We build test equipment to order for university robotics labs, one lab at a time.
They want a palm-sized research quadcopter with a forward and a downward camera, for indoor vision experiments.

1. Quantity: 20 a year, built by hand in ones and twos.
2. Size: within a 170 mm square seen from above, propellers turning, and at most 100 mm tall, to pass the gaps in the labs' courses.
3. Mass: at most 300 g ready to fly, including 20 g of the lab's own equipment carried at the forward camera.
4. Full thrust: at least 1.5 times that loaded weight.
5. Flight: 0.06 hours (3.6 minutes) a charge at an average of 100 W, from 11.1 V lithium packs with XT60 plugs, which suit the labs' chargers.
6. Forward camera: a 32 mm square USB board with holes 28 mm apart, 15.7 mm deep with its M8 lens. It looks 10 to 15 degrees down.
7. Downward camera: a 30 mm square board with holes 23 x 14 mm apart, 20.5 mm from its back to the tip of its lens. It looks straight down.
8. Computer: a 44 x 32 mm board with holes 38 x 19 mm apart, taking 4 W at 5 V. It must hold full load in flight.
9. Labs change cameras and computers between experiments. That must need no soldering, and the forward camera must come out with nothing else removed.
10. Handling knocks: 100 N up or down at any rotor, with the middle of the craft held, must leave no lasting bend.
11. People in front of the craft must see its state from a light.
12. The motors must stop within a second of losing the radio, and the battery must disconnect by hand.
13. Use: dry, netted rooms at 10 to 30 °C, landing on level, hard floors.
14. Our workshop makes prototypes in metal and plastic. It can't cut fibre laminates, and it won't make moulds for these numbers.

The designer's answer:

Two limits pull against each other: the 170 mm square wants small propellers, and 300 g on 100 W wants large ones. I start there.

**Propellers inside 170 mm**

Ideal hover power for 300 g (2.94 N) on four 63.5 mm discs (0.0127 m² in all) is 2.94^1.5 / √(2 × 1.2 × 0.0127) = 29 W. The electronics draw about 0.8 A, or 9 W, so the drives must turn 32 % of the remaining 91 W into lift. With 2 inch propellers the ideal rises to 36 W and the drives would need 40 %, which is a lot at this size. Three-inch propellers would be easier on power, but they must clear the controller boards in the middle. Those are 32.5 mm square. With 2.5 inch propellers and rotors at ±42.5 mm, the blade tips pass 6.2 mm from the boards' rounded corners. Keeping that gap with 3 inch propellers makes the craft 94 + 76 = 170 mm wide, the whole limit. I take 2.5 inch, which gives 149 mm.

Each propeller sits directly on a bought 1404 outrunner motor of 4,500 rpm a volt, with no gearing. The motor gives 2.1 mN m an ampere, so 5 A less 0.5 A idle is 9.5 mN m continuous, and 9.5 A gives 19 mN m for seconds. I estimate 4.7 mN m at 24,000 rpm to hover at 230 g, hence 4.7 × 300/230 = 6.1 mN m at the mass limit. Full throttle is about 12 mN m at 38,000 rpm, which is above the continuous rating and so only for seconds. Thrust goes with speed squared, so it is (38/24)² = 2.5 times 230 g, or 1.9 times 300 g. Each shaft runs in two 2 x 5 x 2.5 mm ball bearings inside the motor, which carry 1.4 N of thrust at full throttle.

The pack must deliver 100 W × 0.06 h = 6.0 Wh. A 450 mAh pack holds 5.0 Wh; 650 mAh holds 7.2 Wh. I take the 650 mAh one, 59 g and 31 x 58 x 18 mm. With the four motors at their peak the craft draws about 39 A, against 48 A from the pack, 60 A peak for the XT60 and 20 A for each channel of the speed controller.

**A plate that takes the knocks**

Flight hardly loads the frame, so the 100 N knock sizes it. One flat plate, 2.5 mm thick, carries motors, boards and body. Its arms are 7.5 mm wide. Each has a bolt hole for the body 30.4 mm in from the motor, and that is the weakest section. A web along one side of the arm leaves 10 mm of metal there. In 7075-T6 it yields at 503 × (10 × 2.5²/6) / 30.4 = 172 N. In 6061-T6, at 276 MPa, it would yield at 95 N and fail the brief. Without the web, 5.3 mm would be left and even 7075 would yield at 91 N.

The controller boards stand on four M2 screws at 25.5 mm, with silicone dampers. The screw tips reach 17.5 mm above the plate, so 20.5 mm standoffs leave 3 mm below the top plate. There are three standoffs. The fourth seat, on the left, stays empty because it lies in front of the flight controller's USB socket. The top plate is a diamond: a rectangle over the same seats would have its corners above the propeller discs.

**What hangs below**

The forward camera needs a box 37 mm square. At propeller height on the nose, its side would pass 24 mm from a rotor axis, inside the 31.8 mm blade radius. So it sits below the propellers, fixed at 12 degrees down. The brief gives one fixed range of view, so a gimbal would only add mass.

The battery could sit on top, but the craft is already 82 mm tall and 18 mm of pack would use up the 100 mm. The camera and the computer need the depth under the plate anyway, so the pack goes there. From the floor up: 1.5 mm of air, 20.5 mm of downward camera, 3.5 mm of bosses, a 2 mm shelf, a 22.5 mm battery pocket and a 3.5 mm flange, which makes 53.5 mm to the plate.

The pack also balances the camera: 59 g at 15.5 mm aft against about 26 g at 33 mm forward. I estimate the centre of mass 2 mm aft of centre when empty. The lab's 20 g, taped to the camera case, brings it forward by 20 × 35 / 276 = 2.5 mm.

The underbody is one piece: two 2 mm legs, shelf, pocket, flange, camera ribs and a tail with a fork for the power plug. The computer goes on the outside of the right leg, and the regulator and the radio receiver on the left. A slotted cover as large as the computer's board stands over its heat sink, on the same four screws. It clears the fins by 1.5 mm and reaches at least 5.5 mm past them all round, and its slots are 2.5 mm wide, so fingertips stay off the metal. The pocket's front wall ties shelf to flange, so the legs can't rack sideways above the shelf. A strap pulls the pack up against a foam pad.

**Twenty a year**

The two plates are routed from sheet, with inside corners of 2 mm radius for the cutter, then anodised black. The standoffs are turned from 6061 bar. Underbody, camera case, sensor carrier, LED bracket and the heat sink's cover are sintered PA12, which gives pockets, ribs and bosses without moulds. Screws that end in printed parts run into heat-set M2 inserts, except the four tapping screws behind the forward camera's board, which will stand fewer changes, so each spare camera needs its own carrier. The camera front is routed from black acrylic. Motors, propellers, speed controller, receiver, camera boards and computer are bought. The flight controller, regulator and LED boards are our own in FR4, a fibre laminate, so a board maker must cut them.

**Leads and order of building**

Three leads run along the top of each arm to the speed controller, and a 14 AWG pair brings the battery. Two leads pass between the pocket and the right leg with their plugs on, so the leg is relieved there to leave a way of 3.4 x 9 mm.

All soldering is done before the flight controller covers the pads. The boards' screws and the motors go on the plate first, then the speed controller, flight controller and standoffs. The finished underbody bolts on from below, then come the top plate, battery, propellers and, last, the battery's plug. Apart from its four bolts and the power plug's two screws, only plugs join the underbody to the frame. The forward camera slides out of its case after four side screws, and its lead, unplugged at the computer, follows it. A motor change does need soldering.

**Against the brief**

- Size: met, 149 mm square and 82 mm tall, against 170 and 100.
- Mass: to be tested. My budget for the empty craft was 230 g; the parts add up to about 256 g without leads. With 20 g of payload that leaves 24 g for the leads.
- Thrust: to be tested; 1.9 times 300 g by estimate.
- Flight time: the pack holds 7.2 Wh against 6.0 Wh. Whether the average stays at 100 W is to be tested, and it is tight: at 300 g the shafts take 4 × 0.0061 × 2,870 = 70 W, the motors lose at least 20 W and the electronics take 9 W. The 20 W is the loss at 230 g, so these 99 W will pass 100: if the loaded craft comes out that heavy, mass must come off. The test has to end at the 9.9 V landing, in a 10 °C room.
- Camera and computer fits: met, with holes 28, 23 x 14 and 38 x 19 mm apart and 15.7 and 20.5 mm of depth for the cameras; the forward view is 12 degrees down.
- Computer at full load in flight: to be tested, with about 55 °C expected. In still air, 4 W over 4,300 mm² at 15 W/m²K is 62 K above the room, so on the bench it will slow itself. Its heat sink can then burn a hand that lifts the craft, so it has the slotted nylon cover, which has to be on for the test in flight. Both figures are for bare fins; the cover holds back some of the air, so the computer will run hotter than that. A 30 °C room turns the 55 °C into 62 °C. If it slows itself in flight, the heat sink must grow.
- Changes without soldering: met, as long as spare boards come with their sockets fitted. Forward camera out alone: met.
- 100 N at a rotor: the arms hold, up to 172 N. The motors lie in the same path: their small bearings, rated at about 50 N static, may be dented, and the rest of the motor is to be tested. 100 N is twice that rating. A dent there bends nothing, but a motor that runs rough after such a knock must be changed. The labs must be asked whether they take that; otherwise it needs larger bearings.
- Light: met, two RGB pixels above the camera, set by the flight controller.
- Stop on lost radio: to be tested with the receiver's failsafe. Disconnecting by hand: met, by the XT60.
- Level, hard floors: the craft stands clear, but only by 1.5 mm under the lens, so carpet is out. Hard landings are to be tested. Dry rooms call for no seals.
- 20 a year without moulds or a laminate frame: met.

Some weak spots stay open. The arms' first resonances, an estimated 250 to 320 Hz, lie below the hover speed of 400 Hz, so the motors run through them on the way up. If that blurs the cameras, they need soft mounts; a slightly thicker plate would only bring the resonances closer to the hover speed. The right leg is down to 1.15 mm beside the cable way, to be thickened if landings crack it. The feet stand on only 45 x 32 mm, and must be wider if the craft tips over. Nothing stops the battery from running too low in the air, so we set the flight controller to warn at 10.5 V and land at 9.9 V.

One I can't leave at that: the propellers are unguarded and rely on the net, which doesn't protect a hand at the battery's plug. We set the flight controller to refuse to start the motors if the transmitter's arming switch is already on when the battery is plugged in, and the instructions that go with each craft tell the labs to arm only from outside the net and to disarm before they go in. Guards would lengthen the lever on the arms: at a rim 31.8 mm beyond the rotor axis, a knock of 172 × 30.4 / (30.4 + 31.8) = 84 N would bend them.

We won't hand over a craft until the arming lock has been tried with the propellers off.

design.py (build123d, millimetres) builds the pieces and their assembly, and ends with product, the parts list, where each made piece names the folder of its shop programs. Part 1 of 2:

FILE: design.py
"""Palm-sized research quadcopter with a forward and a downward camera. The nose points to -y."""

import math

from build123d import *


UP = (Align.CENTER, Align.CENTER, Align.MIN)
DOWN = (Align.CENTER, Align.CENTER, Align.MAX)
CUT = Mode.SUBTRACT

# Threads and their holes
M2, M2_CLEAR, M2_PITCH = 2, 2.2, 0.4
M3, M3_CLEAR, M3_PITCH = 3, 3.2, 0.5
PRINTED_CLEAR = 2.4
M2_SINK_D, M2_SUNK_HEAD = 4.5, 4.48  # ISO 10642
TAPPING_D, TAPPING_PILOT = 2.2, 1.7
INSERT_D, INSERT_L, INSERT_HOLE, INSERT_BOSS = 3, 3, 3.6, 6  # 3 is the hole for a heat-set M2 insert, whose larger knurl melts into it
LEAD_IN = 0.3

# Main plate
DECK_Z, PLATE_T = 56, 2.5
ROTOR_XY = 42.5
ROTOR_R = ROTOR_XY * math.sqrt(2)
ARM_W, ARM_TIP, PAD_D = 7.5, 5, 14
HUB_PLATE, PLATE_BLEND = 37, 2
TAB_W, TAB_END = 12, 3.2
WINDOW, WINDOW_AT, WINDOW_R = 7, 9, 2
MOTOR_PCD, CLIP_RELIEF = 9, 4.5  # 4 x M2 on 9 mm, the foot of 11xx to 14xx motors
STACK_PITCH = 25.5  # M2 controller pattern
BOLT_XY = 21
PEG_X, PEG_HOLE, PEG_D, PEG_H = 16.5, 3, 2.5, 2
UNDER_Z = DECK_Z - PLATE_T

# Top plate and standoffs; the left seat stays empty, in front of the USB socket
POST_X, POST_Y = 24.5, 21
POST_D, POST_L, POST_THREAD, POST_BORE = 6, 20.5, 7, 2.5
POST_SEATS = [(0, -POST_Y), (POST_X, 0), (0, POST_Y), (-POST_X, 0)]
TOP_Z, TOP_RIM = DECK_Z + POST_L, 5.5
TOP_WINDOW, TOP_VENT_D, TOP_VENT_X = 13, 6, 15
HANGER_Y, HANGER_H = 6.5, 4  # one flush screw hangs the LED bracket under the top plate

# Motor: a catalogue 1404 outrunner, which comes wound, balanced and with its end play set; z = 0 on the arm
FOOT_D, FOOT_T, SCALLOP_R, SCALLOP_AT = 13, 2.5, 3, 7
COLLAR_D, TUBE_D, TUBE_TOP, TUBE_BORE = 6.8, 6.2, 8.4, 4.2
BEARING_ID, BEARING_OD, BEARING_W = 2, 5, 2.5  # MR52ZZ
INNER_RING_D, OUTER_RING_D = 2.9, 3.1
SEAT_LEAD = 0.15
STATOR_D, STATOR_H, STATOR_Z, STATOR_PLAY = 14, 4, 4.2, 0.04
TEETH, TOOTH_W, YOKE_D, SHOE_T, SLOT_GAP = 9, 1.3, 8, 0.6, 1
COIL_IN, COIL_OUT, COIL_END, COIL_GAP = 4.1, 6, 1.1, 0.15
BELL_D, RING_Z, RING_H, RING_ID = 18, 4, 5, 16.6
MAGNETS, MAGNET_H, MAGNET_ARC, AIR_GAP, GLUE_GAP = 12, 4.2, 27, 0.15, 0.02
CAP_Z, CAP_EDGE, CAP_TOP, CAP_FLAT_D, CAP_ROUND = RING_Z + RING_H, 10.2, 12, 10, 1
SPIGOT_H, CAP_INSIDE_D, CAP_CEILING = 0.7, 15, 9.7
COMB_H = 2  # teeth on the cap that space the magnets and pilot the ring
SPOKES, VENT_IN, VENT_OUT, VENT_ARC_R, VENT_CORNER = 3, 4.4, 7.3, 8, 0.8
SHIM_ID, SHIM_OD, SHIM_T, END_PLAY = 2.05, 2.9, 0.3, 0.05
SHAFT_D, SHAFT_COLLAR, SHAFT_END, SHAFT_SHOULDER, SHAFT_TOP = 2, 2.8, -1.6, 11.8, 16.5  # the cap stops on the collar
NOSE_D, SHAFT_CHAMFER = 1.48, 0.2
GROOVE_D, GROOVE_W, CLIP_OD, CLIP_T, CLIP_MOUTH = 1.5, 0.45, 4, 0.4, 1.28  # DIN 6799 size 1.5
GROOVE_Z = -(END_PLAY + SHIM_T + CLIP_T)

# Propeller, 2.5 x 2.5 inch, T-mount: 1.5 mm bore and two M2 screws 5 mm apart; with a 5 mm hub their tips still clear the motor's tube
PROP_HUB_D, PROP_HUB_H, PROP_BORE, PROP_SCREWS = 9.4, 6, 1.5, 5
BLADE = [  # radius, chord, angle, thickness, height
    (3.6, 6, 50, 1.6, 3), (7, 7, 46, 1.3, 3.6), (10, 7.7, 42, 1.1, 3.9), (13, 8.4, 38, 1, 4.1), (16, 9, 34, 1, 4.3),
    (19, 9.5, 30, 0.9, 4.4), (22, 9.8, 26, 0.9, 4.5), (25, 9.8, 23, 0.8, 4.5), (27.5, 9.2, 21, 0.8, 4.4),
    (29.5, 8, 20, 0.7, 4.1), (31, 6, 20, 0.6, 3.5), (31.75, 3.4, 20, 0.5, 2.8)]
AEROFOIL = [  # along the chord, across the thickness
    (-0.5, 0), (-0.45, 0.2), (-0.25, 0.35), (0, 0.48), (0.25, 0.48), (0.45, 0.27), (0.5, 0),
    (0.45, -0.27), (0.25, -0.48), (0, -0.48), (-0.25, -0.35), (-0.45, -0.2)]
BLADE_CAMBER = 0.05
PROP_ANGLE = -14

# Underbody
BODY_W, BODY_D, LEG_T = 45, 32, 2
FLANGE_W, FLANGE_D, FLANGE_T, FLANGE_R = 51, 47, 3.5, 3
FLANGE_Z = UNDER_Z - FLANGE_T
FLANGE_WINDOW, FLANGE_WINDOW_X = (6, 12), 10.5
WAY, WAY_X = (7, 10), 14.5  # cable notches
HEAD_POCKET_D, HEAD_POCKET_H, STACK_HEAD_D = 6.6, 2.1, 5
SHELF_Z, SHELF_T = 25.5, 2  # the shelf is the floor of the battery's pocket
ROOT_R = 1.5
BOSS_H = 2.4
TAIL_W, POST_DEPTH = 16, 6
CRADLE_T, CRADLE_PLAY, CRADLE_FLARE = 1.2, 1.25, 0.7  # the pocket takes a pack of up to 33.5 x 20.5
DUCT_W, DUCT_H, DUCT_Z = 3.4, 9, 36.5  # between the pocket and the right leg, passes a JST SH plug of 7 x 2.8
PRINT_PLAY = 0.25  # a side

# Battery, three cells of 650 mAh, placed to balance the camera
PACK_W, PACK_L, PACK_H, PACK_R, PACK_Y = 31, 58, 18, 2, -13.5
PACK_END_PLAY = 0.5
PAD_W, PAD_L, PAD_T = 14, 52, 2
PACK_Z = FLANGE_Z - PAD_T - PACK_H
STRAP_W, STRAP_T, STRAP_Y = 10, 1, 25
RIBBON_Z, RIBBON_PITCH = 33.6, 1.2  # the balance lead's four wires on the pack's left side
XT_W, XT_H, XT_L, XT_NOSE, XT_PINS, XT_Y = 15.5, 8, 16, 7.5, 7.2, 36  # XT60
XT_WALL, XT_EARS, XT_EAR_T, XT_SCREWS = 0.8, 28, 2.5, 22  # the panel half has two ears
XT_Z = UNDER_Z + XT_H / 2 + PRINT_PLAY
TAIL_END = XT_Y + XT_L - XT_EAR_T
BALANCE_W, BALANCE_T, BALANCE_L, BALANCE_GRIP, BALANCE_PITCH = 12.3, 4.6, 6, 8, 2.5  # JST XH, 4 poles
BALANCE_AT, BALANCE_LEAN = (-35.2, 27, 46.4), -30

# Forward camera, with z along its line of sight and z = 0 at its back
CAMERA_AT, CAMERA_DIP = (0, -21.8, 41.1), 12
CASE_W, CASE_D, CASE_RIM, CASE_EDGE, CASE_ROUND = 37, 23, 1.2, 0.3, 0.6
CASE_WALL, CASE_BACK, CASE_CORNER = 1.8, 2, 1.5
FRONT_T, FRONT_CORNER, FRONT_PLAY = 3, 0.5, 0.2
LENS_Y, DISH_D, DISH_STEP, CONE_D, CONE_ANGLE, EYE_D = 2, 15, 0.6, 13.4, 120, 9.4
SIDE_SCREW_Y, SIDE_SCREW_Z = (5, -10), 11.5
PORT, PORT_Y, PORT_R = (9, 7), -3.5, 2
MOUNT_X, MOUNT_SCREW_Y, MOUNT_PEG_Y, MOUNT_CHANNEL = 8, (7, -11), 2, (-7, 0)  # four screws and two pegs in the case's back
SENSOR_W, SENSOR_PITCH, SENSOR_Z, MODULE_T = 32, 28, 5.5, 1.2  # 32 mm board camera
CARRIER_WINDOW, CARRIER_CORNER, CARRIER_WALL, CARRIER_LIP = (23, 27), 3, 1.5, 1.2
CARRIER_POST, CARRIER_PILOT, CARRIER_BOSS = 5, 7, 4.5
CARRIER_Z = SENSOR_Z + MODULE_T
CARRIER_T = CASE_D - FRONT_T - CARRIER_Z
CAVITY_W = CASE_W - 2 * CASE_WALL
CARRIER_W = CAVITY_W - 2 * PRINT_PLAY
REBATE_W = CASE_W - 2 * CASE_RIM
HOLDER_W, HOLDER_BASE, HOLDER_D, HOLDER_H, HOLDER_PITCH = 12, 5.5, 10.4, 9.5, 16
LENS_THREAD, LENS_PITCH, LENS_D, LENS_L, LENS_HEAD, LENS_Z = 8, 0.5, 9, 10, 4, 11.2  # M8 x 0.5
GLASS_D, GLASS_SEAT, GLASS_DOME, PUPIL_D = 6.4, 0.8, 0.6, 3.4
CHIP_W, CHIP_H = 6, 0.8  # image sensor

# Downward camera, with z pointing at the floor
FLOW_AT, FLOW_W, FLOW_PITCH = (-5, 0, 22), 30, (23, 14)
BLOCK_W, BLOCK_D, BLOCK_H, BLOCK_R, BLOCK_PITCH = 15, 22, 14, 1.5, 18  # M12 x 0.5 holder
BARREL_D, BARREL_L = 12, 14
BACK_FOCUS = 4.5  # from the image sensor to the barrel, which then ends 1.5 above the soles
BARREL_Z = MODULE_T + CHIP_H + BACK_FOCUS
LOCK_ANGLE, LOCK_Z, LOCK_L, LOCK_BITE = -15, 7, 6, 0.03  # the set screw that keeps the focus points at the lens's axis
HOOD, HOOD_AT, SNOUT_D, SNOUT_H, SNOUT_EYE = (5, 4.5, 4.8), (12.3, -11.7), 3.8, 2.4, 2.4  # the range sensor's sender and receiver
FLOW_SOCKET_X = 5.2

# Controller stack
BOARD_W, BOARD_T, BOARD_R, BOARD_HOLE = 32.5, 1.6, 2, 3
DAMPER_D, DAMPER_LIP, SPACER_D, SPACER_L = 4.4, 1.5, 4, 2.5
NUT_AF, NUT_H, LOCKNUT_H = 4, 1.6, 2.2
DAMPER_H = BOARD_T + 2 * DAMPER_LIP
ESC_Z = DECK_Z + NUT_H + DAMPER_LIP
FC_Z = ESC_Z + DAMPER_H + SPACER_L
FET, FET_H, FET_PITCH, PAD_EDGE = 3, 0.9, (3.4, 4.6), 1
PHASE_PADS, BATTERY_PAD_X, FEED_PADS = (6.4, 7.9, 9.4), 5.5, (-8.9, -6.3)
CAN_D, CAN_L, CAN_LEADS, CAN_LEAD_D, CAN_AT = 6.3, 8, 2.5, 0.6, (13.3, -17.5, 63.6)
FUSE_D, FUSE_L, FUSE_LEAD, FUSE_LEAD_D, FUSE_Y = 2.8, 7.1, 1.2, 0.64, -11.5  # axial subminiature fuse
SOCKET_H, SOCKET_L, SOCKET_WALL, PLUG_OUT, PLUG_IN = 2.9, 4.25, 0.5, 1.8, 3  # JST SH, 1 mm pitch
SUPPLY_SOCKET_W, PIXEL_SOCKET_W, SOCKET_W, WIDE_SOCKET_W = 4, 5, 6, 10  # 2, 3, 4 and 8 poles
SOCKET_X, SOCKET_AT, PLUG_GRIP = 5.9, 15.5, 0.04
PLUG_TRAVEL = PLUG_IN + 0.5
FEED_W, FEED_H, FEED_L, FEED_PITCH = 6.8, 2, 6.1, 1.5  # Molex Pico-Lock, 2 poles

# LEDs
LED_X, LED_Z, LED_Y = 4.8, 71.7, -26.2
LED_BOARD_D, LED_BOARD_T, PIXEL_W, PIXEL_H, PIXEL_EYE = 9.5, 1, 5, 1.6, 4.4
SLEEVE_D, SLEEVE_H, LED_PLATE_T, LED_PLATE_D, LED_WINDOW = 8.4, 8.8, 1.2, 9.2, (14.6, 4.6)
LED_PADS, LED_NOTCH_X, LED_RIB_Y = (2, 1.4), -5.8, -4.5
LINK_D, LINK_L, LINK_ROOM = 0.6, 7, 2.5  # three wires from board to board, and the depth left for their joints

# Boards on the legs
SIDE_X = BODY_W / 2 + BOSS_H
REG_W, REG_H, REG_R, REG_AT = 25, 19, 1, (-3, 18)
REG_HOLES = [(9.5, -7), (9.5, 4)]
OUTLET_W, OUTLET_H, OUTLET_L, OUTLET_AT, OUTLET_PITCH = 6, 3.7, 6, (-12.5, -5), 1.5  # JST ZH, 3 poles
INLET_AT = (-7.6, 9)  # the mouth of the battery feed's socket
REG_PADS = {"5 V": (-1.4, 7.6), "5 V return": (1.6, 7.6)}
REG_REST = (3, 6, -10)  # pad behind the outlet: width, height, place
RX_W, RX_H, RX_T, RX_AT, TAPE_T = 24, 11, 0.8, (-2, 38), 1
SBC_W, SBC_H, SBC_AT, SBC_PITCH, SBC_HOLES_X = 32, 44, (6.5, 26), (19, 38), -3
SBC_SOCKETS, SBC_INLET = (-3.5, 3.5, 10.5), -12
SOC_W, SOC_H, SOC_AT = 10, 1, (1.5, 8)
HEADER, HEADER_AT = (2.5, 20, 1.6), (-14.5, -5.5)
# board and fins have 4300 mm2: at 4 W about 85 C in still air, where the processor slows itself, and 55 C in flight, both without the cover, which makes it hotter
SINK_W, SINK_L, SINK_H, SINK_BASE, SINK_AT, FINS, FIN_T = 16, 28, 4, 1, (1.5, 2.5), 8, 0.6
COVER_H, COVER_T, COVER_POST = 8, 1.5, 4.2  # keeps hands off the hot fins
COVER_SLOTS, COVER_SLOT, COVER_PITCH = 6, 2.5, 4.5

# Where the units sit
ROTORS = {"front left": (-1, -1, 1), "front right": (1, -1, -1), "rear right": (1, 1, 1), "rear left": (-1, 1, -1)}  # x, y, sense
ON_CAMERA = Pos(*CAMERA_AT) * Rot(90 + CAMERA_DIP, 0, 0)
ON_FLOW = Pos(*FLOW_AT) * Rot(0, 180, 0)
ON_REGULATOR = Plane((-SIDE_X, *REG_AT), x_dir=(0, -1, 0), z_dir=(-1, 0, 0)).location
ON_RECEIVER = Plane((-BODY_W / 2, *RX_AT), x_dir=(0, -1, 0), z_dir=(-1, 0, 0)).location
ON_COMPUTER = Plane((SIDE_X, *SBC_AT), x_dir=(0, 1, 0), z_dir=(1, 0, 0)).location
ON_BALANCE = Pos(*BALANCE_AT) * Rot(0, BALANCE_LEAN, 0)
ON_LEDS = [Pos(x, LED_Y, LED_Z) * Rot(90, 0, 0) for x in (-LED_X, LED_X)]
ON_LOCK = Rot(0, 0, LOCK_ANGLE) * Pos(0, -BARREL_D / 2, LOCK_Z) * Rot(90, 0, 0)  # the set screw's tip, in the lens holder's axes
FLIP = Rot(180, 0, 0)


def grid(x, y=None):
    """The four corners of a rectangle about the origin."""
    return [(i * x / 2, j * (y or x) / 2) for i in (-1, 1) for j in (-1, 1)]


def computer_holes():
    return [(x + SBC_HOLES_X, y) for x, y in grid(*SBC_PITCH)]


def back_screws():
    return [(side * MOUNT_X, y) for side in (-1, 1) for y in MOUNT_SCREW_Y]


def side_seats():
    """The faces of the bosses that carry the regulator and the computer."""
    return [ON_REGULATOR * Pos(*p) for p in REG_HOLES] + [ON_COMPUTER * Pos(*p) for p in computer_holes()]


def camera_seats():
    return [ON_CAMERA * Pos(*p) for p in back_screws()]


def plug_seats():
    """The faces of the two posts that carry the power plug, z pointing aft."""
    return [Pos(side * XT_SCREWS / 2, TAIL_END, XT_Z) * Rot(-90, 0, 0) for side in (-1, 1)]


def corners(sketch):
    """The vertices at which the outline of a sketch in the making has a kink."""
    def ways(v):
        return [e.tangent_at(k) for e in sketch.edges() for k in (0, 1) if (e.position_at(k) - Vector(v)).length < 1e-5]
    return [v for v in sketch.vertices() if abs(ways(v)[0].dot(ways(v)[1])) < 0.999]


# ---------------------------------------------------------------- frame

def make_main_plate():
    with BuildPart() as part:
        with BuildSketch() as outline:
            Rectangle(HUB_PLATE, HUB_PLATE)
            RectangleRounded(TAB_W, 2 * (POST_Y + TAB_END), TAB_END)
            RectangleRounded(2 * (POST_X + TAB_END), TAB_W, PLATE_BLEND)
            for angle in (45, -45):
                SlotCenterToCenter(2 * (ROTOR_R + ARM_TIP), ARM_W, rotation=angle)
            with Locations(*grid(2 * ROTOR_XY)):
                Circle(PAD_D / 2)
            with PolarLocations(0, 2):  # webs that make up for the bolt hole in each arm, on the side that faces left or right
                Polygon((0, 0), (ROTOR_XY, -ROTOR_XY), (HUB_PLATE / 2, 0), (ROTOR_XY, ROTOR_XY), align=None)
            fillet(corners(outline), PLATE_BLEND)
            with PolarLocations(WINDOW_AT, 4):
                RectangleRounded(WINDOW, WINDOW, WINDOW_R, mode=CUT)
        extrude(amount=PLATE_T)
        with Locations(*grid(2 * ROTOR_XY)):
            Hole(CLIP_RELIEF / 2)
            with PolarLocations(MOTOR_PCD / 2, 4):
                Hole(M2_CLEAR / 2)
        with Locations(*grid(STACK_PITCH), *grid(2 * BOLT_XY)):
            Hole(M2_CLEAR / 2)
        with Locations(*POST_SEATS):
            Hole(M3_CLEAR / 2)
        with Locations((-PEG_X, 0), (PEG_X, 0)):
            Hole(PEG_HOLE / 2)
    return part.part


def make_top_plate():
    with BuildPart() as part:
        with BuildSketch():
            Polygon(*POST_SEATS, align=None)
            offset(amount=TOP_RIM)
            RectangleRounded(TOP_WINDOW, TOP_WINDOW, WINDOW_R, rotation=45, mode=CUT)
        extrude(amount=PLATE_T)
        with Locations(*POST_SEATS):
            Hole(M3_CLEAR / 2)
        with Locations((-TOP_VENT_X, 0), (TOP_VENT_X, 0)):
            Hole(TOP_VENT_D / 2)
        with Locations((0, HANGER_Y - POST_Y, PLATE_T)):
            CounterSinkHole(M2_CLEAR / 2, M2_SINK_D / 2, counter_sink_angle=90)
    return part.part


def make_standoff():
    with BuildPart() as part:
        Cylinder(POST_D / 2, POST_L, align=UP)
        chamfer(part.edges().filter_by(GeomType.CIRCLE), LEAD_IN)
        Hole(POST_BORE / 2)
        with Locations((0, 0, POST_THREAD), (0, 0, POST_L)):
            Cylinder(M3 / 2, POST_THREAD, align=DOWN, mode=CUT)
    return part.part


def make_underbody():
    inner = BODY_W - 2 * LEG_T
    bay_w, bay_y, bay_z = PACK_W + 2 * CRADLE_PLAY, PACK_Y - PACK_END_PLAY, SHELF_Z + SHELF_T
    camera_back = lambda z: CAMERA_AT[1] - (z - CAMERA_AT[2]) * math.tan(math.radians(CAMERA_DIP))
    aft = (Align.CENTER, Align.MIN, Align.MIN)
    with BuildPart() as part:
        # two legs and the shelf between them
        with BuildSketch(Plane.XZ):
            Rectangle(BODY_W, UNDER_Z, align=(Align.CENTER, Align.MIN))
            RectangleRounded(inner, 2 * SHELF_Z, ROOT_R, mode=CUT)
            with Locations((0, bay_z)):
                RectangleRounded(inner, FLANGE_Z - bay_z, ROOT_R / 2, align=(Align.CENTER, Align.MIN), mode=CUT)
        extrude(amount=BODY_D / 2, both=True)
        chamfer(part.edges().group_by(Axis.Z)[0], LEAD_IN)
        # flange and tail, with notches for the cables
        with BuildSketch(Plane.XY.offset(FLANGE_Z)):
            RectangleRounded(FLANGE_W, FLANGE_D, FLANGE_R)
            Rectangle(TAIL_W, TAIL_END, align=(Align.CENTER, Align.MIN))
            with Locations((-WAY_X, -FLANGE_D / 2), (WAY_X, -FLANGE_D / 2)):
                RectangleRounded(*WAY, ROOT_R, mode=CUT)
        extrude(amount=FLANGE_T)
        with BuildSketch(Plane.XY.offset(FLANGE_Z)):
            with Locations((-FLANGE_WINDOW_X, 0), (FLANGE_WINDOW_X, 0)):
                RectangleRounded(*FLANGE_WINDOW, ROOT_R)
            with Locations(*grid(STACK_PITCH)):
                Circle(STACK_HEAD_D / 2)
            with Locations(*grid(2 * BOLT_XY)):
                Circle(PRINTED_CLEAR / 2)
        extrude(amount=FLANGE_T, mode=CUT)
        with Locations(Plane.XY.offset(UNDER_Z)):
            with Locations(*POST_SEATS):
                Cylinder(HEAD_POCKET_D / 2, HEAD_POCKET_H, align=DOWN, mode=CUT)
            with Locations((-PEG_X, 0), (PEG_X, 0)):
                Cylinder(PEG_D / 2, PEG_H, align=UP)
        chamfer(part.edges().group_by(Axis.Z)[-1], LEAD_IN)
        # pocket for the battery's nose, with a flared mouth; its front wall braces the legs
        with Locations((0, bay_y - CRADLE_T, SHELF_Z)):
            Box(bay_w + 2 * CRADLE_T, BODY_D / 2 - bay_y + CRADLE_T, FLANGE_Z - SHELF_Z, align=aft)
        with Locations((0, bay_y, bay_z)):
            Box(bay_w, PACK_L, FLANGE_Z - bay_z, align=aft, mode=CUT)
        for y, flare in ((BODY_D / 2 - 3 * CRADLE_FLARE, 0), (BODY_D / 2, CRADLE_FLARE)):
            with BuildSketch(Plane.XZ.offset(-y)), Locations((0, FLANGE_Z)):
                Rectangle(bay_w + 2 * flare, FLANGE_Z - bay_z + flare, align=(Align.CENTER, Align.MAX))
        loft(mode=CUT)
        # the right leg is relieved beside the pocket, so that the computer's leads go through with their plugs on
        with Locations((bay_w / 2 + CRADLE_T, 0, DUCT_Z)):
            Box(DUCT_W, BODY_D, DUCT_H, align=(Align.MIN, Align.CENTER, Align.CENTER), mode=CUT)
        # two leaning ribs carry the camera, with a channel across them for its lead
        with BuildSketch(Plane.YZ.offset(MOUNT_X), Plane.YZ.offset(-MOUNT_X)):
            Polygon((camera_back(SHELF_Z), SHELF_Z), (bay_y - CRADLE_T, SHELF_Z), (bay_y - CRADLE_T, FLANGE_Z),
                    (camera_back(FLANGE_Z), FLANGE_Z), align=None)
        extrude(amount=INSERT_BOSS / 2, both=True)
        low, high = ((ON_CAMERA * Pos(0, y)).position.Z for y in MOUNT_CHANNEL)
        with Locations((0, bay_y - CRADLE_T, low)):
            Box(CASE_W, CASE_D, high - low, align=(Align.CENTER, Align.MAX, Align.MIN), mode=CUT)
        with Locations(ON_CAMERA), Locations((-MOUNT_X, MOUNT_PEG_Y), (MOUNT_X, MOUNT_PEG_Y)):
            Cylinder(PEG_D / 2, PEG_H - LEAD_IN, align=UP)
            with Locations((0, 0, PEG_H - LEAD_IN)):
                Cone(PEG_D / 2, PEG_D / 2 - LEAD_IN, LEAD_IN, align=UP)
        # fork for the power plug, which lifts out with its leads once two screws are out
        with BuildSketch(Plane.XZ.offset(-TAIL_END)):
            with Locations((0, FLANGE_Z)):
                RectangleRounded(XT_EARS, XT_Z + XT_H / 2 - FLANGE_Z, ROOT_R, align=(Align.CENTER, Align.MIN))
            with Locations((0, UNDER_Z)):
                Rectangle(XT_W + 2 * PRINT_PLAY, 2 * XT_H, align=(Align.CENTER, Align.MIN), mode=CUT)
        extrude(amount=POST_DEPTH)
        with Locations(*camera_seats(), *plug_seats()):
            Cylinder(INSERT_D / 2, INSERT_L + 1, align=DOWN, mode=CUT)
        # bosses of the downward camera
        with Locations(FLOW_AT), Locations(*grid(*FLOW_PITCH)):
            Cylinder(INSERT_BOSS / 2, SHELF_Z + SHELF_T / 2 - FLOW_AT[2], align=UP)
            Cylinder(INSERT_D / 2, INSERT_HOLE, align=UP, mode=CUT)
        # bosses of the side boards
        with Locations(*side_seats()):
            Cylinder(INSERT_BOSS / 2, BOSS_H, align=DOWN)
            Cylinder(INSERT_D / 2, INSERT_HOLE, align=DOWN, mode=CUT)
        with Locations(ON_REGULATOR * Pos(REG_REST[2], OUTLET_AT[1])):
            Box(*REG_REST[:2], BOSS_H, align=DOWN)
    return part.part


def make_battery_pad():
    with BuildPart() as part:
        with BuildSketch():
            RectangleRounded(PAD_W, PAD_L, ROOT_R)
        extrude(amount=PAD_T)
    return part.part


def make_receiver_pad():
    with BuildPart() as part:
        with BuildSketch():
            RectangleRounded(RX_W - 2 * TAPE_T, RX_H - 2 * TAPE_T, ROOT_R)
        extrude(amount=TAPE_T)
    return part.part


def make_led_bracket():
    """z = 0 under the top plate, on the axis of the front standoff."""
    face_y, middle = LED_Y + POST_Y, LED_Z - TOP_Z
    with BuildPart() as part:
        with BuildSketch(Plane.XZ.offset(-face_y)):
            with Locations((-LED_X, middle), (LED_X, middle)):
                Circle(LED_PLATE_D / 2)
            with Locations((0, middle)):
                Rectangle(2 * LED_X, LED_PLATE_D - LED_PLATE_T)
            with Locations((LED_NOTCH_X, middle)):  # way in for the wires
                Rectangle(LED_PLATE_D, LED_BOARD_D, align=(Align.MAX, Align.CENTER), mode=CUT)
        extrude(amount=-LED_PLATE_T)
        Cylinder(SLEEVE_D / 2, SLEEVE_H, align=DOWN)
        Box(INSERT_BOSS, HANGER_Y, HANGER_H, align=(Align.CENTER, Align.MIN, Align.MAX))
        with Locations((0, LED_RIB_Y, 0)):  # ties the plate to the sleeve
            Box(SLEEVE_D, -LED_RIB_Y, SLEEVE_H, align=(Align.CENTER, Align.MIN, Align.MAX))
        with BuildSketch(Plane.XZ.offset(-face_y)), Locations((0, middle)):  # room for the links and their solder joints
            RectangleRounded(*LED_WINDOW, 1)
        extrude(amount=-LINK_ROOM, mode=CUT)
        with Locations((0, HANGER_Y)):
            Cylinder(INSERT_BOSS / 2, HANGER_H, align=DOWN)
            Hole(INSERT_D / 2)
        Hole(POST_D / 2 + PRINT_PLAY)
    return part.part


# ---------------------------------------------------------------- motor

def make_motor_base():
    bore, seat, tube = TUBE_BORE / 2, BEARING_OD / 2, TUBE_D / 2
    with BuildPart() as part:
        with BuildSketch(Plane.XZ):
            Polygon((seat + SEAT_LEAD, 0), (FOOT_D / 2, 0), (FOOT_D / 2, FOOT_T), (COLLAR_D / 2, FOOT_T),
                    (COLLAR_D / 2, STATOR_Z), (tube, STATOR_Z), (tube, TUBE_TOP - SEAT_LEAD), (tube - SEAT_LEAD, TUBE_TOP),
                    (seat + SEAT_LEAD, TUBE_TOP), (seat, TUBE_TOP - SEAT_LEAD), (seat, TUBE_TOP - BEARING_W),
                    (bore, TUBE_TOP - BEARING_W), (bore, BEARING_W), (seat, BEARING_W), (seat, SEAT_LEAD), align=None)
        revolve(axis=Axis.Z)
        with PolarLocations(SCALLOP_AT, 4, start_angle=45):
            Cylinder(SCALLOP_R, FOOT_T, align=UP, mode=CUT)
        with PolarLocations(MOTOR_PCD / 2, 4):
            Cylinder(M2 / 2, FOOT_T, align=UP, mode=CUT)
    return part.part


def make_bell_cap():
    spigot, inside, bore = RING_ID / 2, CAP_INSIDE_D / 2, SHAFT_D / 2
    low = CAP_Z - SPIGOT_H
    with BuildPart() as tooth:
        with BuildSketch(Plane.XZ), Locations((inside, low - COMB_H)):
            Rectangle(spigot - inside, COMB_H, align=Align.MIN)
        revolve(axis=Axis.Z, revolution_arc=360 / MAGNETS - MAGNET_ARC)
    with BuildPart() as part:
        with BuildSketch(Plane.XZ) as section:
            Polygon((bore, CAP_CEILING), (inside, CAP_CEILING), (inside, low), (spigot, low), (spigot, CAP_Z),
                    (BELL_D / 2, CAP_Z), (BELL_D / 2, CAP_EDGE), (CAP_FLAT_D / 2, CAP_TOP), (bore, CAP_TOP), align=None)
            fillet(section.vertices().group_by(Axis.X)[-1].sort_by(Axis.Y)[-1], CAP_ROUND)
        revolve(axis=Axis.Z)
        with PolarLocations(0, MAGNETS, start_angle=MAGNET_ARC):
            add(tooth.part)
        # cooling vents between three spokes
        with BuildSketch(Plane.XY.offset(CAP_CEILING)):
            with PolarLocations(0, SPOKES, start_angle=90):
                add(vent_outline())
        extrude(amount=CAP_TOP - CAP_CEILING, mode=CUT)
        with Locations((-PROP_SCREWS / 2, 0), (PROP_SCREWS / 2, 0)):
            Hole(M2 / 2)
    return part.part


def vent_outline():
    with BuildSketch(mode=Mode.PRIVATE) as vent:
        Circle(VENT_OUT)
        with Locations((VENT_IN + VENT_ARC_R, 0)):
            Circle(VENT_ARC_R, mode=Mode.INTERSECT)
        fillet(vent.vertices(), VENT_CORNER)
    return vent.sketch


def make_rotor_ring():
    with BuildPart() as part:
        Cylinder(BELL_D / 2, RING_H, align=UP)
        Hole(RING_ID / 2)
        chamfer(part.edges().filter_by(GeomType.CIRCLE), SEAT_LEAD)
    return part.part


def make_motor_shaft():
    r, collar, nose, groove, c = SHAFT_D / 2, SHAFT_COLLAR / 2, NOSE_D / 2, GROOVE_D / 2, SHAFT_CHAMFER
    with BuildPart() as part:
        with BuildSketch(Plane.XZ):
            Polygon((0, SHAFT_END), (r - c, SHAFT_END), (r, SHAFT_END + c), (r, GROOVE_Z), (groove, GROOVE_Z),
                    (groove, GROOVE_Z + GROOVE_W), (r, GROOVE_Z + GROOVE_W), (r, TUBE_TOP), (collar, TUBE_TOP),
                    (collar, CAP_CEILING), (r, CAP_CEILING), (r, SHAFT_SHOULDER - c), (r - c, SHAFT_SHOULDER),
                    (nose, SHAFT_SHOULDER), (nose, SHAFT_TOP - c), (nose - c, SHAFT_TOP), (0, SHAFT_TOP), align=None)
        revolve(axis=Axis.Z)
    return part.part


def make_stator_stack():
    with BuildPart() as part:
        with BuildSketch():
            Circle(STATOR_D / 2)
            Circle(STATOR_D / 2 - SHOE_T, mode=CUT)
            with PolarLocations(STATOR_D / 2, TEETH, start_angle=180 / TEETH):
                Rectangle(4 * SHOE_T, SLOT_GAP, mode=CUT)
            with PolarLocations(0, TEETH):
                Rectangle(STATOR_D / 2 - SHOE_T / 2, TOOTH_W, align=(Align.MIN, Align.CENTER))
            Circle(YOKE_D / 2)
            Circle((TUBE_D + STATOR_PLAY) / 2, mode=CUT)
        extrude(amount=STATOR_H)
    return part.part


def make_stator_winding():
    """Nine coils and the ring of wire that links them; z = 0 under the stack."""
    slope = math.tan(math.pi / TEETH)
    with BuildPart() as coil:
        for radius in (COIL_IN, COIL_OUT):
            with BuildSketch(Plane.YZ.offset(radius)), Locations((0, STATOR_H / 2)):
                RectangleRounded(2 * (radius * slope - COIL_GAP), STATOR_H + 2 * COIL_END, COIL_END)
        loft()
        Box(STATOR_D, TOOTH_W, STATOR_H, align=UP, mode=CUT)
    with BuildPart() as part:
        with PolarLocations(0, TEETH):
            add(coil.part)
        with Locations((0, 0, -COIL_END / 2)):
            Torus(COIL_IN, COIL_END / 3)
    return part.part


def make_magnet():
    inner = STATOR_D / 2 + AIR_GAP
    with BuildPart() as part:
        with BuildSketch(Plane.XZ), Locations((inner, 0)):
            Rectangle(RING_ID / 2 - GLUE_GAP - inner, MAGNET_H, align=Align.MIN)
        revolve(axis=Axis.Z, revolution_arc=MAGNET_ARC)
    return part.part


def make_ring(outside, bore, height):
    """Bearing rings, shims and spacers."""
    with BuildPart() as part:
        Cylinder(outside / 2, height, align=UP)
        Hole(bore / 2)
    return part.part


def make_shaft_clip():
    with BuildPart() as part:
        with BuildSketch():
            Circle(CLIP_OD / 2)
            Circle(GROOVE_D / 2, mode=CUT)
            Rectangle(CLIP_OD, CLIP_MOUTH, align=(Align.MIN, Align.CENTER), mode=CUT)
        extrude(amount=CLIP_T)
    return part.part


def make_propeller(sense):
    """sense 1 lifts when it turns anticlockwise, seen from above."""
    with BuildPart() as blade:
        for radius, chord, angle, thick, height in BLADE:
            along = Vector(0, sense * math.cos(math.radians(angle)), math.sin(math.radians(angle)))
            with BuildSketch(Plane((radius, 0, height), x_dir=along, z_dir=(sense, 0, 0))):
                with BuildLine():
                    Spline([(u * chord, v * thick + BLADE_CAMBER * chord * (0.5 - 4 * u * u)) for u, v in AEROFOIL], periodic=True)
                make_face()
        loft()
    with BuildPart() as part:
        Cylinder(PROP_HUB_D / 2, PROP_HUB_H, align=UP)
        with PolarLocations(0, 2):
            add(blade.part)
        Hole(PROP_BORE / 2)
        with Locations((-PROP_SCREWS / 2, 0), (PROP_SCREWS / 2, 0)):
            Hole(M2_CLEAR / 2)
    return part.part


# ---------------------------------------------------------------- cameras

def side_screw_seats():
    """The countersinks in both flanks of the camera case, z pointing out."""
    return [Pos(side * CASE_W / 2, y, SIDE_SCREW_Z) * Rot(0, side * 90, 0) for side in (-1, 1) for y in SIDE_SCREW_Y]


def carrier_seats():
    """The carrier's flanks behind those countersinks, in its own axes."""
    return [Pos(0, 0, -CARRIER_Z) * seat * Pos(0, 0, (CARRIER_W - CASE_W) / 2) for seat in side_screw_seats()]


def make_camera_case():
    """Screwed on from inside, so that it comes off from the front."""
    with BuildPart() as part:
        with BuildSketch():
            RectangleRounded(CASE_W, CASE_W, CASE_ROUND)
        extrude(amount=CASE_D)
        ends = part.edges().group_by(Axis.Z)
        chamfer(ends[0] + ends[-1], CASE_EDGE)
        with BuildSketch(Plane.XY.offset(CASE_BACK)):
            RectangleRounded(CAVITY_W, CAVITY_W, CASE_CORNER)
        extrude(amount=CASE_D, mode=CUT)
        with BuildSketch(Plane.XY.offset(CASE_D - FRONT_T)):
            RectangleRounded(REBATE_W, REBATE_W, FRONT_CORNER)
        extrude(amount=FRONT_T, mode=CUT)
        with BuildSketch():
            with Locations((0, PORT_Y)):
                RectangleRounded(*PORT, PORT_R)
            with Locations(*back_screws()):
                Circle(PRINTED_CLEAR / 2)
            with Locations((-MOUNT_X, MOUNT_PEG_Y), (MOUNT_X, MOUNT_PEG_Y)):
                Circle(PEG_HOLE / 2)
        extrude(amount=CASE_BACK, mode=CUT)
        with Locations(*side_screw_seats()):
            CounterSinkHole(PRINTED_CLEAR / 2, M2_SINK_D / 2, depth=CASE_WALL, counter_sink_angle=90)
    return part.part


def make_camera_front():
    cone_h = (CONE_D - EYE_D) / 2 / math.tan(math.radians(CONE_ANGLE / 2))
    with BuildPart() as part:
        with BuildSketch():
            RectangleRounded(REBATE_W - 2 * FRONT_PLAY, REBATE_W - 2 * FRONT_PLAY, FRONT_CORNER)
        extrude(amount=FRONT_T)
        with Locations((0, LENS_Y, FRONT_T)):
            CounterBoreHole(EYE_D / 2, DISH_D / 2, DISH_STEP)
        with Locations((0, LENS_Y, FRONT_T - DISH_STEP)):
            Cone(EYE_D / 2, CONE_D / 2, cone_h, align=DOWN, mode=CUT)
    return part.part


def make_sensor_carrier():
    """With the sensor behind it and the front cemented on, it slides out of the case once the four side screws are out."""
    with BuildPart() as part:
        with BuildSketch():
            RectangleRounded(CARRIER_W, CARRIER_W, CASE_CORNER)
            Rectangle(CARRIER_W - 2 * CARRIER_WALL, CARRIER_W - 2 * CARRIER_WALL, mode=CUT)
            with Locations(*grid(CARRIER_W - CARRIER_POST)):
                RectangleRounded(CARRIER_POST, CARRIER_POST, CASE_CORNER)
        extrude(amount=CARRIER_T)
        with BuildSketch(Plane.XY.offset(CARRIER_T)):  # lip that the front is bonded to
            RectangleRounded(CARRIER_W, CARRIER_W, CASE_CORNER)
            RectangleRounded(*CARRIER_WINDOW, CARRIER_CORNER, mode=CUT)
        extrude(amount=-CARRIER_LIP)
        with Locations(*carrier_seats()):
            Cylinder(INSERT_BOSS / 2, CARRIER_BOSS, align=DOWN)
            Cylinder(INSERT_D / 2, CARRIER_BOSS, align=DOWN, mode=CUT)
        with Locations(*grid(SENSOR_PITCH)):
            Cylinder(TAPPING_PILOT / 2, CARRIER_PILOT, align=UP, mode=CUT)
    return part.part


def make_camera_board(width, holes, sensor_y):
    with BuildPart() as part:
        with BuildSketch():
            RectangleRounded(width, width, BOARD_R)
            with Locations(*holes):
                Circle(PRINTED_CLEAR / 2, mode=CUT)
        extrude(amount=MODULE_T)
        with Locations((0, sensor_y, MODULE_T)):
            Box(CHIP_W, CHIP_W, CHIP_H, align=UP)
    return part.part


def make_flow_board(holder_screws):
    with BuildPart() as part:
        add(make_camera_board(FLOW_W, grid(*FLOW_PITCH) + holder_screws, 0))
        with Locations(*[(side * HOOD_AT[0], HOOD_AT[1], MODULE_T + HOOD[2]) for side in (-1, 1)]):
            Box(*HOOD, align=DOWN)
            Cylinder(SNOUT_D / 2, SNOUT_H, align=UP)
            Cylinder(SNOUT_EYE / 2, SNOUT_H, align=UP, mode=CUT)
    return part.part


def make_front_holder():
    with BuildPart() as part:
        with BuildSketch():
            RectangleRounded(HOLDER_W, HOLDER_W, BLOCK_R)
            SlotCenterToCenter(HOLDER_PITCH, 2 * M2)
        extrude(amount=HOLDER_BASE)
        Cylinder(HOLDER_D / 2, HOLDER_H, align=UP)
        Hole(LENS_THREAD / 2)
        Box(HOLDER_W - 3, HOLDER_W - 3, HOLDER_BASE - 1, align=UP, mode=CUT)
        with Locations((-HOLDER_PITCH / 2, 0), (HOLDER_PITCH / 2, 0)):
            Hole(M2 / 2)
    return part.part


def make_flow_holder():
    with BuildPart() as part:
        with BuildSketch():
            RectangleRounded(BLOCK_W, BLOCK_D, BLOCK_R)
        extrude(amount=BLOCK_H)
        fillet(part.edges().group_by(Axis.Z)[-1], BLOCK_R - LEAD_IN)
        Hole(BARREL_D / 2)
        with Locations((0, -BLOCK_PITCH / 2), (0, BLOCK_PITCH / 2)):
            Cylinder(M2 / 2, HOLDER_BASE, align=UP, mode=CUT)
        with Locations(ON_LOCK * Pos(0, 0, -M2)):
            Cylinder(M2 / 2, BLOCK_D / 2, align=UP, mode=CUT)
    return part.part


def make_lens(thread, head, length):
    with BuildPart() as part:
        Cylinder(thread / 2, length, align=UP)
        with Locations((0, 0, length)):
            Cylinder(head / 2, LENS_HEAD, align=DOWN)
        chamfer(part.edges().group_by(Axis.Z)[-1], LEAD_IN)
        with Locations((0, 0, length)):
            CounterBoreHole(PUPIL_D / 2, GLASS_D / 2, GLASS_SEAT)
    return part.part


def make_lens_glass():
    with BuildPart() as part:
        with BuildSketch(Plane.XZ):
            with BuildLine():
                Polyline((0, GLASS_SEAT), (0, 0), (GLASS_D / 2, 0), (GLASS_D / 2, GLASS_SEAT - GLASS_DOME))
                TangentArc((0, GLASS_SEAT), (GLASS_D / 2, GLASS_SEAT - GLASS_DOME), tangent=(1, 0))
            make_face()
        revolve(axis=Axis.Z)
    return part.part


# ---------------------------------------------------------------- electrics

def make_board(width, height, corner, thick, holes, hole_d):
    with BuildPart() as part:
        with BuildSketch():
            RectangleRounded(width, height, corner)
            with Locations(*holes):
                Circle(hole_d / 2, mode=CUT)
        extrude(amount=thick)
    return part.part


def make_flight_controller():
    return make_board(BOARD_W, BOARD_W, BOARD_R, BOARD_T, grid(STACK_PITCH), BOARD_HOLE)


def make_regulator():
    return make_board(REG_W, REG_H, REG_R, MODULE_T, REG_HOLES, M2_CLEAR)


def make_led_board():
    with BuildPart() as part:
        Cylinder(LED_BOARD_D / 2, LED_BOARD_T, align=UP)
    return part.part


def make_led_link():
    with BuildPart() as part:
        Cylinder(LINK_D / 2, LINK_L, rotation=(0, 90, 0))
    return part.part


def make_speed_controller():
    with BuildPart() as part:
        add(make_flight_controller())
        with GridLocations(*FET_PITCH, 6, 4):  # six transistors a motor
            Box(FET, FET, FET_H, align=DOWN)
        with Locations((0, 0, BOARD_T)), GridLocations(FET_PITCH[1], 2 * FET_PITCH[1], 4, 2):  # processors and gate drivers
            Box(FET, FET, FET_H, align=UP)
    return part.part


def make_computer():
    with BuildPart() as part:
        add(make_board(SBC_W, SBC_H, BOARD_R, MODULE_T, computer_holes(), M2_CLEAR))
        with Locations((*SOC_AT, MODULE_T)):
            Box(SOC_W, SOC_W, SOC_H, align=UP)
            with Locations((0, -SOC_W - 1), (-SOC_W / 2, -2 * SOC_W - 1)):  # memory and radio
                Box(SOC_W, SOC_W - 3, SOC_H, align=UP)
    return part.part


def make_header():
    with BuildPart() as part:
        Box(*HEADER, align=UP)
    return part.part


def make_heat_sink():
    with BuildPart() as part:
        Box(SINK_W, SINK_L, SINK_BASE, align=UP)
        with GridLocations((SINK_W - FIN_T) / (FINS - 1), 0, FINS, 1):
            Box(FIN_T, SINK_L, SINK_H, align=UP)
    return part.part


def make_heat_sink_cover():
    """z = 0 on the computer's board, whose four screws pass through the posts."""
    with BuildPart() as part:
        with BuildSketch(Plane.XY.offset(COVER_H)):
            RectangleRounded(SBC_W, SBC_H, BOARD_R)
            with Locations(SINK_AT), GridLocations(0, COVER_PITCH, 1, COVER_SLOTS):
                SlotCenterToCenter(SINK_W, COVER_SLOT, mode=CUT)
        extrude(amount=-COVER_T)
        with Locations(*computer_holes()):
            Cylinder(COVER_POST / 2, COVER_H, align=UP)
            Cylinder(PRINTED_CLEAR / 2, COVER_H, align=UP, mode=CUT)
    return part.part


def make_receiver():
    with BuildPart() as part:
        Box(RX_W, RX_H, RX_T, align=UP)
        with Locations((0, 0, RX_T)), GridLocations(RX_W / 4, RX_H / 2, 3, 2):
            Box(FET + 1, FET, FET_H, align=UP)
    return part.part


def make_socket(width, height, length):
    """The mouth lies at x = 0 and faces +x."""
    back = (Align.MAX, Align.CENTER, Align.MIN)
    with BuildPart() as part:
        Box(length, width, height, align=back)
        with Locations((0, 0, SOCKET_WALL)):
            Box(PLUG_IN, width - 2 * SOCKET_WALL, height - 2 * SOCKET_WALL, align=back, mode=CUT)
    return part.part


def make_plug(width, height):
    with BuildPart() as part:
        with Locations((0, 0, height / 2)):
            Box(PLUG_IN, width - 2 * SOCKET_WALL + PLUG_GRIP, height - 2 * SOCKET_WALL + PLUG_GRIP, align=(Align.MAX, Align.CENTER, Align.CENTER))
            Box(PLUG_OUT, width - SOCKET_WALL, height - SOCKET_WALL, align=(Align.MIN, Align.CENTER, Align.CENTER))
    return part.part


def make_outlet():
    with BuildPart() as part:
        add(make_socket(OUTLET_W, OUTLET_H, OUTLET_L))
        with Locations((-OUTLET_L, 0, 0)), GridLocations(0, OUTLET_PITCH, 1, 3):  # the three contacts' tails
            Box(SOCKET_WALL, SOCKET_WALL, OUTLET_H * 0.6, align=(Align.MAX, Align.CENTER, Align.MIN))
    return part.part


def make_capacitor():
    """Lies along -y; its two leads bend down to the speed controller."""
    drop, reach = CAN_AT[2] - ESC_Z - BOARD_T, -CAN_AT[1] - BOARD_W / 2 + CAN_LEAD_D
    with BuildPart() as part:
        Cylinder(CAN_D / 2, CAN_L, rotation=(90, 0, 0), align=UP)
        fillet(part.edges().filter_by(GeomType.CIRCLE), 1)
        with GridLocations(CAN_LEADS, 0, 2, 1):
            Box(CAN_LEAD_D, reach, CAN_LEAD_D, align=(Align.CENTER, Align.MIN, Align.MAX))
            with Locations((0, reach, 0)):
                Box(CAN_LEAD_D, CAN_LEAD_D, drop, align=(Align.CENTER, Align.MAX, Align.MAX))
    return part.part


def make_fuse():
    """Lies along y; the rear lead bends down to its pad, and the front one takes the wire."""
    with BuildPart() as part:
        Cylinder(FUSE_D / 2, FUSE_L, rotation=(90, 0, 0))
        fillet(part.edges().filter_by(GeomType.CIRCLE), FUSE_D / 4)
        Cylinder(FUSE_LEAD_D / 2, FUSE_L + 2 * FUSE_LEAD, rotation=(90, 0, 0))
        with Locations((0, FUSE_L / 2 + FUSE_LEAD)):
            Box(FUSE_LEAD_D + 0.1, FUSE_LEAD_D, FUSE_D / 2, align=(Align.CENTER, Align.MAX, Align.MAX))
    return part.part


def make_pixel():
    with BuildPart() as part:
        Box(PIXEL_W, PIXEL_W, PIXEL_H, align=UP)
        with Locations((0, 0, PIXEL_H)):
            Hole(PIXEL_EYE / 2, PIXEL_H / 2)
    return part.part


def make_pixel_lens():
    with BuildPart() as part:
        Cylinder(PIXEL_EYE / 2, PIXEL_H / 2, align=UP)
    return part.part


def make_damper():
    with BuildPart() as part:
        Cylinder(DAMPER_D / 2, DAMPER_H, align=UP)
        with Locations((0, 0, DAMPER_LIP)):
            Cylinder(DAMPER_D, BOARD_T, align=UP, mode=CUT)
        Cylinder(BOARD_HOLE / 2, DAMPER_H, align=UP)
        Hole(M2 / 2)
    return part.part


def make_battery():
    with BuildPart() as part:
        Box(PACK_W, PACK_L, PACK_H, align=(Align.CENTER, Align.MIN, Align.MIN))
        fillet(part.edges(), PACK_R)
    return part.part


def make_strap():
    """Round the battery, its balance lead and the tail of the underbody."""
    x, top = PACK_W / 2 - PACK_R, PACK_Z + PACK_H - PACK_R
    shoulder = TAIL_W / 2 - PACK_R / 3
    with BuildSketch(Plane.XZ) as inside:
        Polygon((-x, PACK_Z + PACK_R), (x, PACK_Z + PACK_R), (x, top), (shoulder, UNDER_Z - PACK_R),
                (-shoulder, UNDER_Z - PACK_R), (-x, top), (-x - RIBBON_PITCH, RIBBON_Z + 3 * RIBBON_PITCH), (-x - RIBBON_PITCH, RIBBON_Z), align=None)
        offset(amount=PACK_R)
    with BuildPart() as part:
        with BuildSketch(Plane.XZ):
            add(inside.sketch_local)
            offset(amount=STRAP_T)
            add(inside.sketch_local, mode=CUT)
        extrude(amount=-STRAP_W)
    return part.part


def make_power_plug():
    with BuildPart() as part:
        Box(XT_W, XT_L, XT_H, align=(Align.CENTER, Align.MIN, Align.CENTER))
        with BuildSketch(Plane.XZ.offset(-XT_L)):
            RectangleRounded(XT_EARS, XT_H, ROOT_R)
            with Locations((-XT_SCREWS / 2, 0), (XT_SCREWS / 2, 0)):
                Circle(PRINTED_CLEAR / 2, mode=CUT)
        extrude(amount=XT_EAR_T)
        with Locations((0, XT_L, 0)):
            Box(XT_W - 2 * XT_WALL, XT_NOSE, XT_H - 2 * XT_WALL, align=(Align.CENTER, Align.MAX, Align.CENTER), mode=CUT)
    return part.part


def make_battery_plug():
    with BuildPart() as part:
        Box(XT_W, XT_L - XT_NOSE, XT_H, align=(Align.CENTER, Align.MIN, Align.CENTER))
        Box(XT_W - 2 * XT_WALL + PLUG_GRIP, XT_NOSE, XT_H - 2 * XT_WALL + PLUG_GRIP, align=(Align.CENTER, Align.MAX, Align.CENTER))
    return part.part


def make_balance_plug():
    with BuildPart() as part:
        Box(BALANCE_T, BALANCE_W, BALANCE_L, align=UP)
        for side, length in ((-1, BALANCE_GRIP), (1, BALANCE_GRIP / 2)):  # the cheeks of its grip
            with Locations((side * (BALANCE_T - 1) / 2, 0)):
                Box(1, BALANCE_W, length, align=DOWN)
        with Locations((0, 0, BALANCE_L)), GridLocations(0, BALANCE_PITCH, 1, 4):
            Box(1, 1, BALANCE_L / 2, align=DOWN, mode=CUT)
    return part.part

# ---------------------------------------------------------------- fasteners

def make_screw(d, length, head_d, head_h, key, crown=0.0):
    """Cap, pan or button head; crown is the height of its rounded part."""
    with BuildPart() as part:
        with BuildSketch(Plane.XZ):
            with BuildLine():
                edge = (head_d / 2, head_h - (crown or d / 10))
                flat = (key * 0.7 if crown else head_d / 2 - d / 10, head_h)
                Polyline(flat, (0, head_h), (0, -length), (d * 0.38, -length), (d / 2, d * 0.12 - length), (d / 2, 0), (head_d / 2, 0), edge)
                SagittaArc(flat, edge, (crown or d / 10) / 6)
            make_face()
        revolve(axis=Axis.Z)
        with BuildSketch(Plane.XY.offset(head_h)):
            RegularPolygon(key / 2, 6, major_radius=False)
        extrude(amount=-head_h * 0.55, mode=CUT)
    return part.part


def make_tapping_screw(length):
    """Pan head, with a pointed thread that forms its own way in plastic."""
    with BuildPart() as part:
        add(make_screw(TAPPING_D, length - 0.8 * TAPPING_D, 4.2, 1.83, 1.5, 0.9))
        with Locations((0, 0, -length)):
            Cone(0.2, TAPPING_D / 2, 0.8 * TAPPING_D, align=UP)
    return part.part


def make_countersunk_screw(length):
    with BuildPart() as part:
        Cylinder(M2 / 2, length, align=DOWN)
        Cone(M2 / 2, M2_SUNK_HEAD / 2, (M2_SUNK_HEAD - M2) / 2, align=DOWN)
        with BuildSketch():
            RegularPolygon(0.65, 6, major_radius=False)
        extrude(amount=-0.9, mode=CUT)
    return part.part


def make_set_screw(length):
    with BuildPart() as part:
        Cylinder(M2 / 2, length, align=DOWN)
        chamfer(part.edges().group_by(Axis.Z)[0], 0.24)
        with BuildSketch():
            RegularPolygon(0.45, 6, major_radius=False)
        extrude(amount=-1.2, mode=CUT)
    return part.part


def make_nut(height):
    with BuildPart() as part:
        with BuildSketch():
            RegularPolygon(NUT_AF / 2, 6, major_radius=False)
        extrude(amount=NUT_H)
        Cylinder(NUT_AF / 2 - 0.1, height, align=UP)
        Hole(M2 / 2)
    return part.part


def make_insert():
    with BuildPart() as part:
        Cylinder(INSERT_D / 2, INSERT_L, align=DOWN)
        Hole(M2 / 2)
    return part.part


# ---------------------------------------------------------------- assembly

if __name__ == "__main__":
    motors = [Pos(x * ROTOR_XY, y * ROTOR_XY, DECK_Z) * Rot(0, 0, 90 * k + 90) for k, (x, y, _) in enumerate(ROTORS.values())]
    rotors = [Pos(x * ROTOR_XY, y * ROTOR_XY, DECK_Z) * Rot(0, 0, PROP_ANGLE) for x, y, _ in ROTORS.values()]
    posts, stack, bolts = POST_SEATS[:3], grid(STACK_PITCH), grid(2 * BOLT_XY)
    bearing_z = (0, TUBE_TOP - BEARING_W)
    front_holder_screws = [(x * HOLDER_PITCH / 2, LENS_Y) for x in (-1, 1)]
    flow_holder_screws = [(0, y * BLOCK_PITCH / 2) for y in (-1, 1)]
    fc_top, esc_top = FC_Z + BOARD_T, ESC_Z + BOARD_T
    supply_at = Pos(SOCKET_X, SOCKET_AT, fc_top) * Rot(0, 0, 90)  # flight controller: 5 V in
    pixels_at = Pos(-SOCKET_X, -SOCKET_AT, fc_top) * Rot(0, 0, -90)  # flight controller: LEDs
    sockets = [
        Pos(SOCKET_X, -SOCKET_AT, fc_top) * Rot(0, 0, -90),  # flight controller: computer
        Pos(-SOCKET_X, SOCKET_AT, fc_top) * Rot(0, 0, 90),  # flight controller: receiver
        *[ON_COMPUTER * Pos(SBC_W / 2, y, MODULE_T) for y in SBC_SOCKETS],  # computer: both cameras, flight controller
        ON_CAMERA * Pos(0, PORT_Y - SOCKET_H / 2, SENSOR_Z - SOCKET_L) * Rot(0, 90, 0) * Rot(-90, 0, 0),  # forward camera
        Pos(FLOW_AT[0] + FLOW_SOCKET_X, FLOW_AT[1] + FLOW_W / 2, FLOW_AT[2]) * Rot(0, 0, 90)]  # downward camera
    wide_sockets = [Pos(SOCKET_AT, 0, z) for z in (esc_top, fc_top)]
    outlet_at = ON_REGULATOR * Pos(*OUTLET_AT, MODULE_T) * Rot(0, 0, 180)
    inlets = [ON_REGULATOR * Pos(*INLET_AT, MODULE_T) * Rot(0, 0, 90), ON_COMPUTER * Pos(SBC_W / 2, SBC_INLET, MODULE_T)]

    standoff, base, cap, ring, shaft = make_standoff(), make_motor_base(), make_bell_cap(), make_rotor_ring(), make_motor_shaft()
    stator, winding, magnet, clip = make_stator_stack(), make_stator_winding(), make_magnet(), make_shaft_clip()
    outer_ring, inner_ring = make_ring(BEARING_OD, OUTER_RING_D, BEARING_W), make_ring(INNER_RING_D, BEARING_ID, BEARING_W)
    shim, spacer = make_ring(SHIM_OD, SHIM_ID, SHIM_T), make_ring(SPACER_D, M2_CLEAR, SPACER_L)
    left_prop, right_prop = make_propeller(1), make_propeller(-1)
    cap_m2x4, cap_m2x5, cap_m2x6, cap_m2x10 = (make_screw(M2, length, 3.8, 2, 1.5) for length in (4, 5, 6, 10))
    pan_m2x4, pan_m2x6, pan_m2x12, pan_m2x20 = (make_screw(M2, length, 4, 1.6, 1.5, 0.9) for length in (4, 6, 12, 20))
    button_m2x8, tapping_screw = make_screw(M2, 8, 3.5, 1.2, 1.3, 0.9), make_tapping_screw(6.5)
    cap_m3x8, button_m3x8 = make_screw(M3, 8, 5.5, 3, 2.5), make_screw(M3, 8, 5.7, 1.65, 2, 1.4)
    sunk_m2x6, nut, locknut, insert, damper = make_countersunk_screw(6), make_nut(NUT_H), make_nut(LOCKNUT_H), make_insert(), make_damper()
    socket, plug = make_socket(SOCKET_W, SOCKET_H, SOCKET_L), make_plug(SOCKET_W, SOCKET_H)
    wide_socket, wide_plug = make_socket(WIDE_SOCKET_W, SOCKET_H, SOCKET_L), make_plug(WIDE_SOCKET_W, SOCKET_H)
    feed_socket, feed_plug, link = make_socket(FEED_W, FEED_H, FEED_L), make_plug(FEED_W, FEED_H), make_led_link()
    led_board, pixel, pixel_lens, glass = make_led_board(), make_pixel(), make_pixel_lens(), make_lens_glass()

    assembly = Compound(children=[
        Pos(0, 0, UNDER_Z) * make_main_plate(),  # Main plate-1
        Pos(0, 0, TOP_Z) * make_top_plate(),  # Top plate-1
        *[Pos(x, y, DECK_Z) * standoff for x, y in posts],  # Standoff
        *[Pos(x, y, UNDER_Z) * FLIP * button_m3x8 for x, y in posts],  # Standoff screw
        Pos(*posts[2], TOP_Z + PLATE_T) * button_m3x8,  # Standoff screw-4
        *[Pos(x, y, TOP_Z + PLATE_T) * cap_m3x8 for x, y in posts[:2]],  # Top screw
        *[m * base for m in motors],  # Motor base
        *[m * Pos(x * MOTOR_PCD / 2, 0, -PLATE_T) * FLIP * cap_m2x5 for m in motors for x in (-1, 1)],  # Motor screw
        *[m * Pos(0, 0, STATOR_Z) * stator for m in motors],  # Stator stack
        *[m * Pos(0, 0, STATOR_Z) * winding for m in motors],  # Stator winding
        *[m * Pos(0, 0, z) * outer_ring for m in motors for z in bearing_z],  # Bearing outer ring
        *[r * Pos(0, 0, z) * inner_ring for r in rotors for z in bearing_z],  # Bearing inner ring
        *[r * shaft for r in rotors],  # Motor shaft
        *[r * cap for r in rotors],  # Bell cap
        *[r * Pos(0, 0, RING_Z) * ring for r in rotors],  # Rotor ring
        *[r * Rot(0, 0, k * 360 / MAGNETS) * Pos(0, 0, CAP_Z - SPIGOT_H - MAGNET_H) * magnet for r in rotors for k in range(MAGNETS)],  # Magnet
        *[r * Pos(0, 0, GROOVE_Z + CLIP_T) * shim for r in rotors],  # Shim washer
        *[r * Pos(0, 0, GROOVE_Z) * clip for r in rotors],  # Shaft clip
        *[r * Pos(0, 0, CAP_TOP) * left_prop for r in rotors[0::2]],  # Propeller CCW
        *[r * Pos(0, 0, CAP_TOP) * right_prop for r in rotors[1::2]],  # Propeller CW
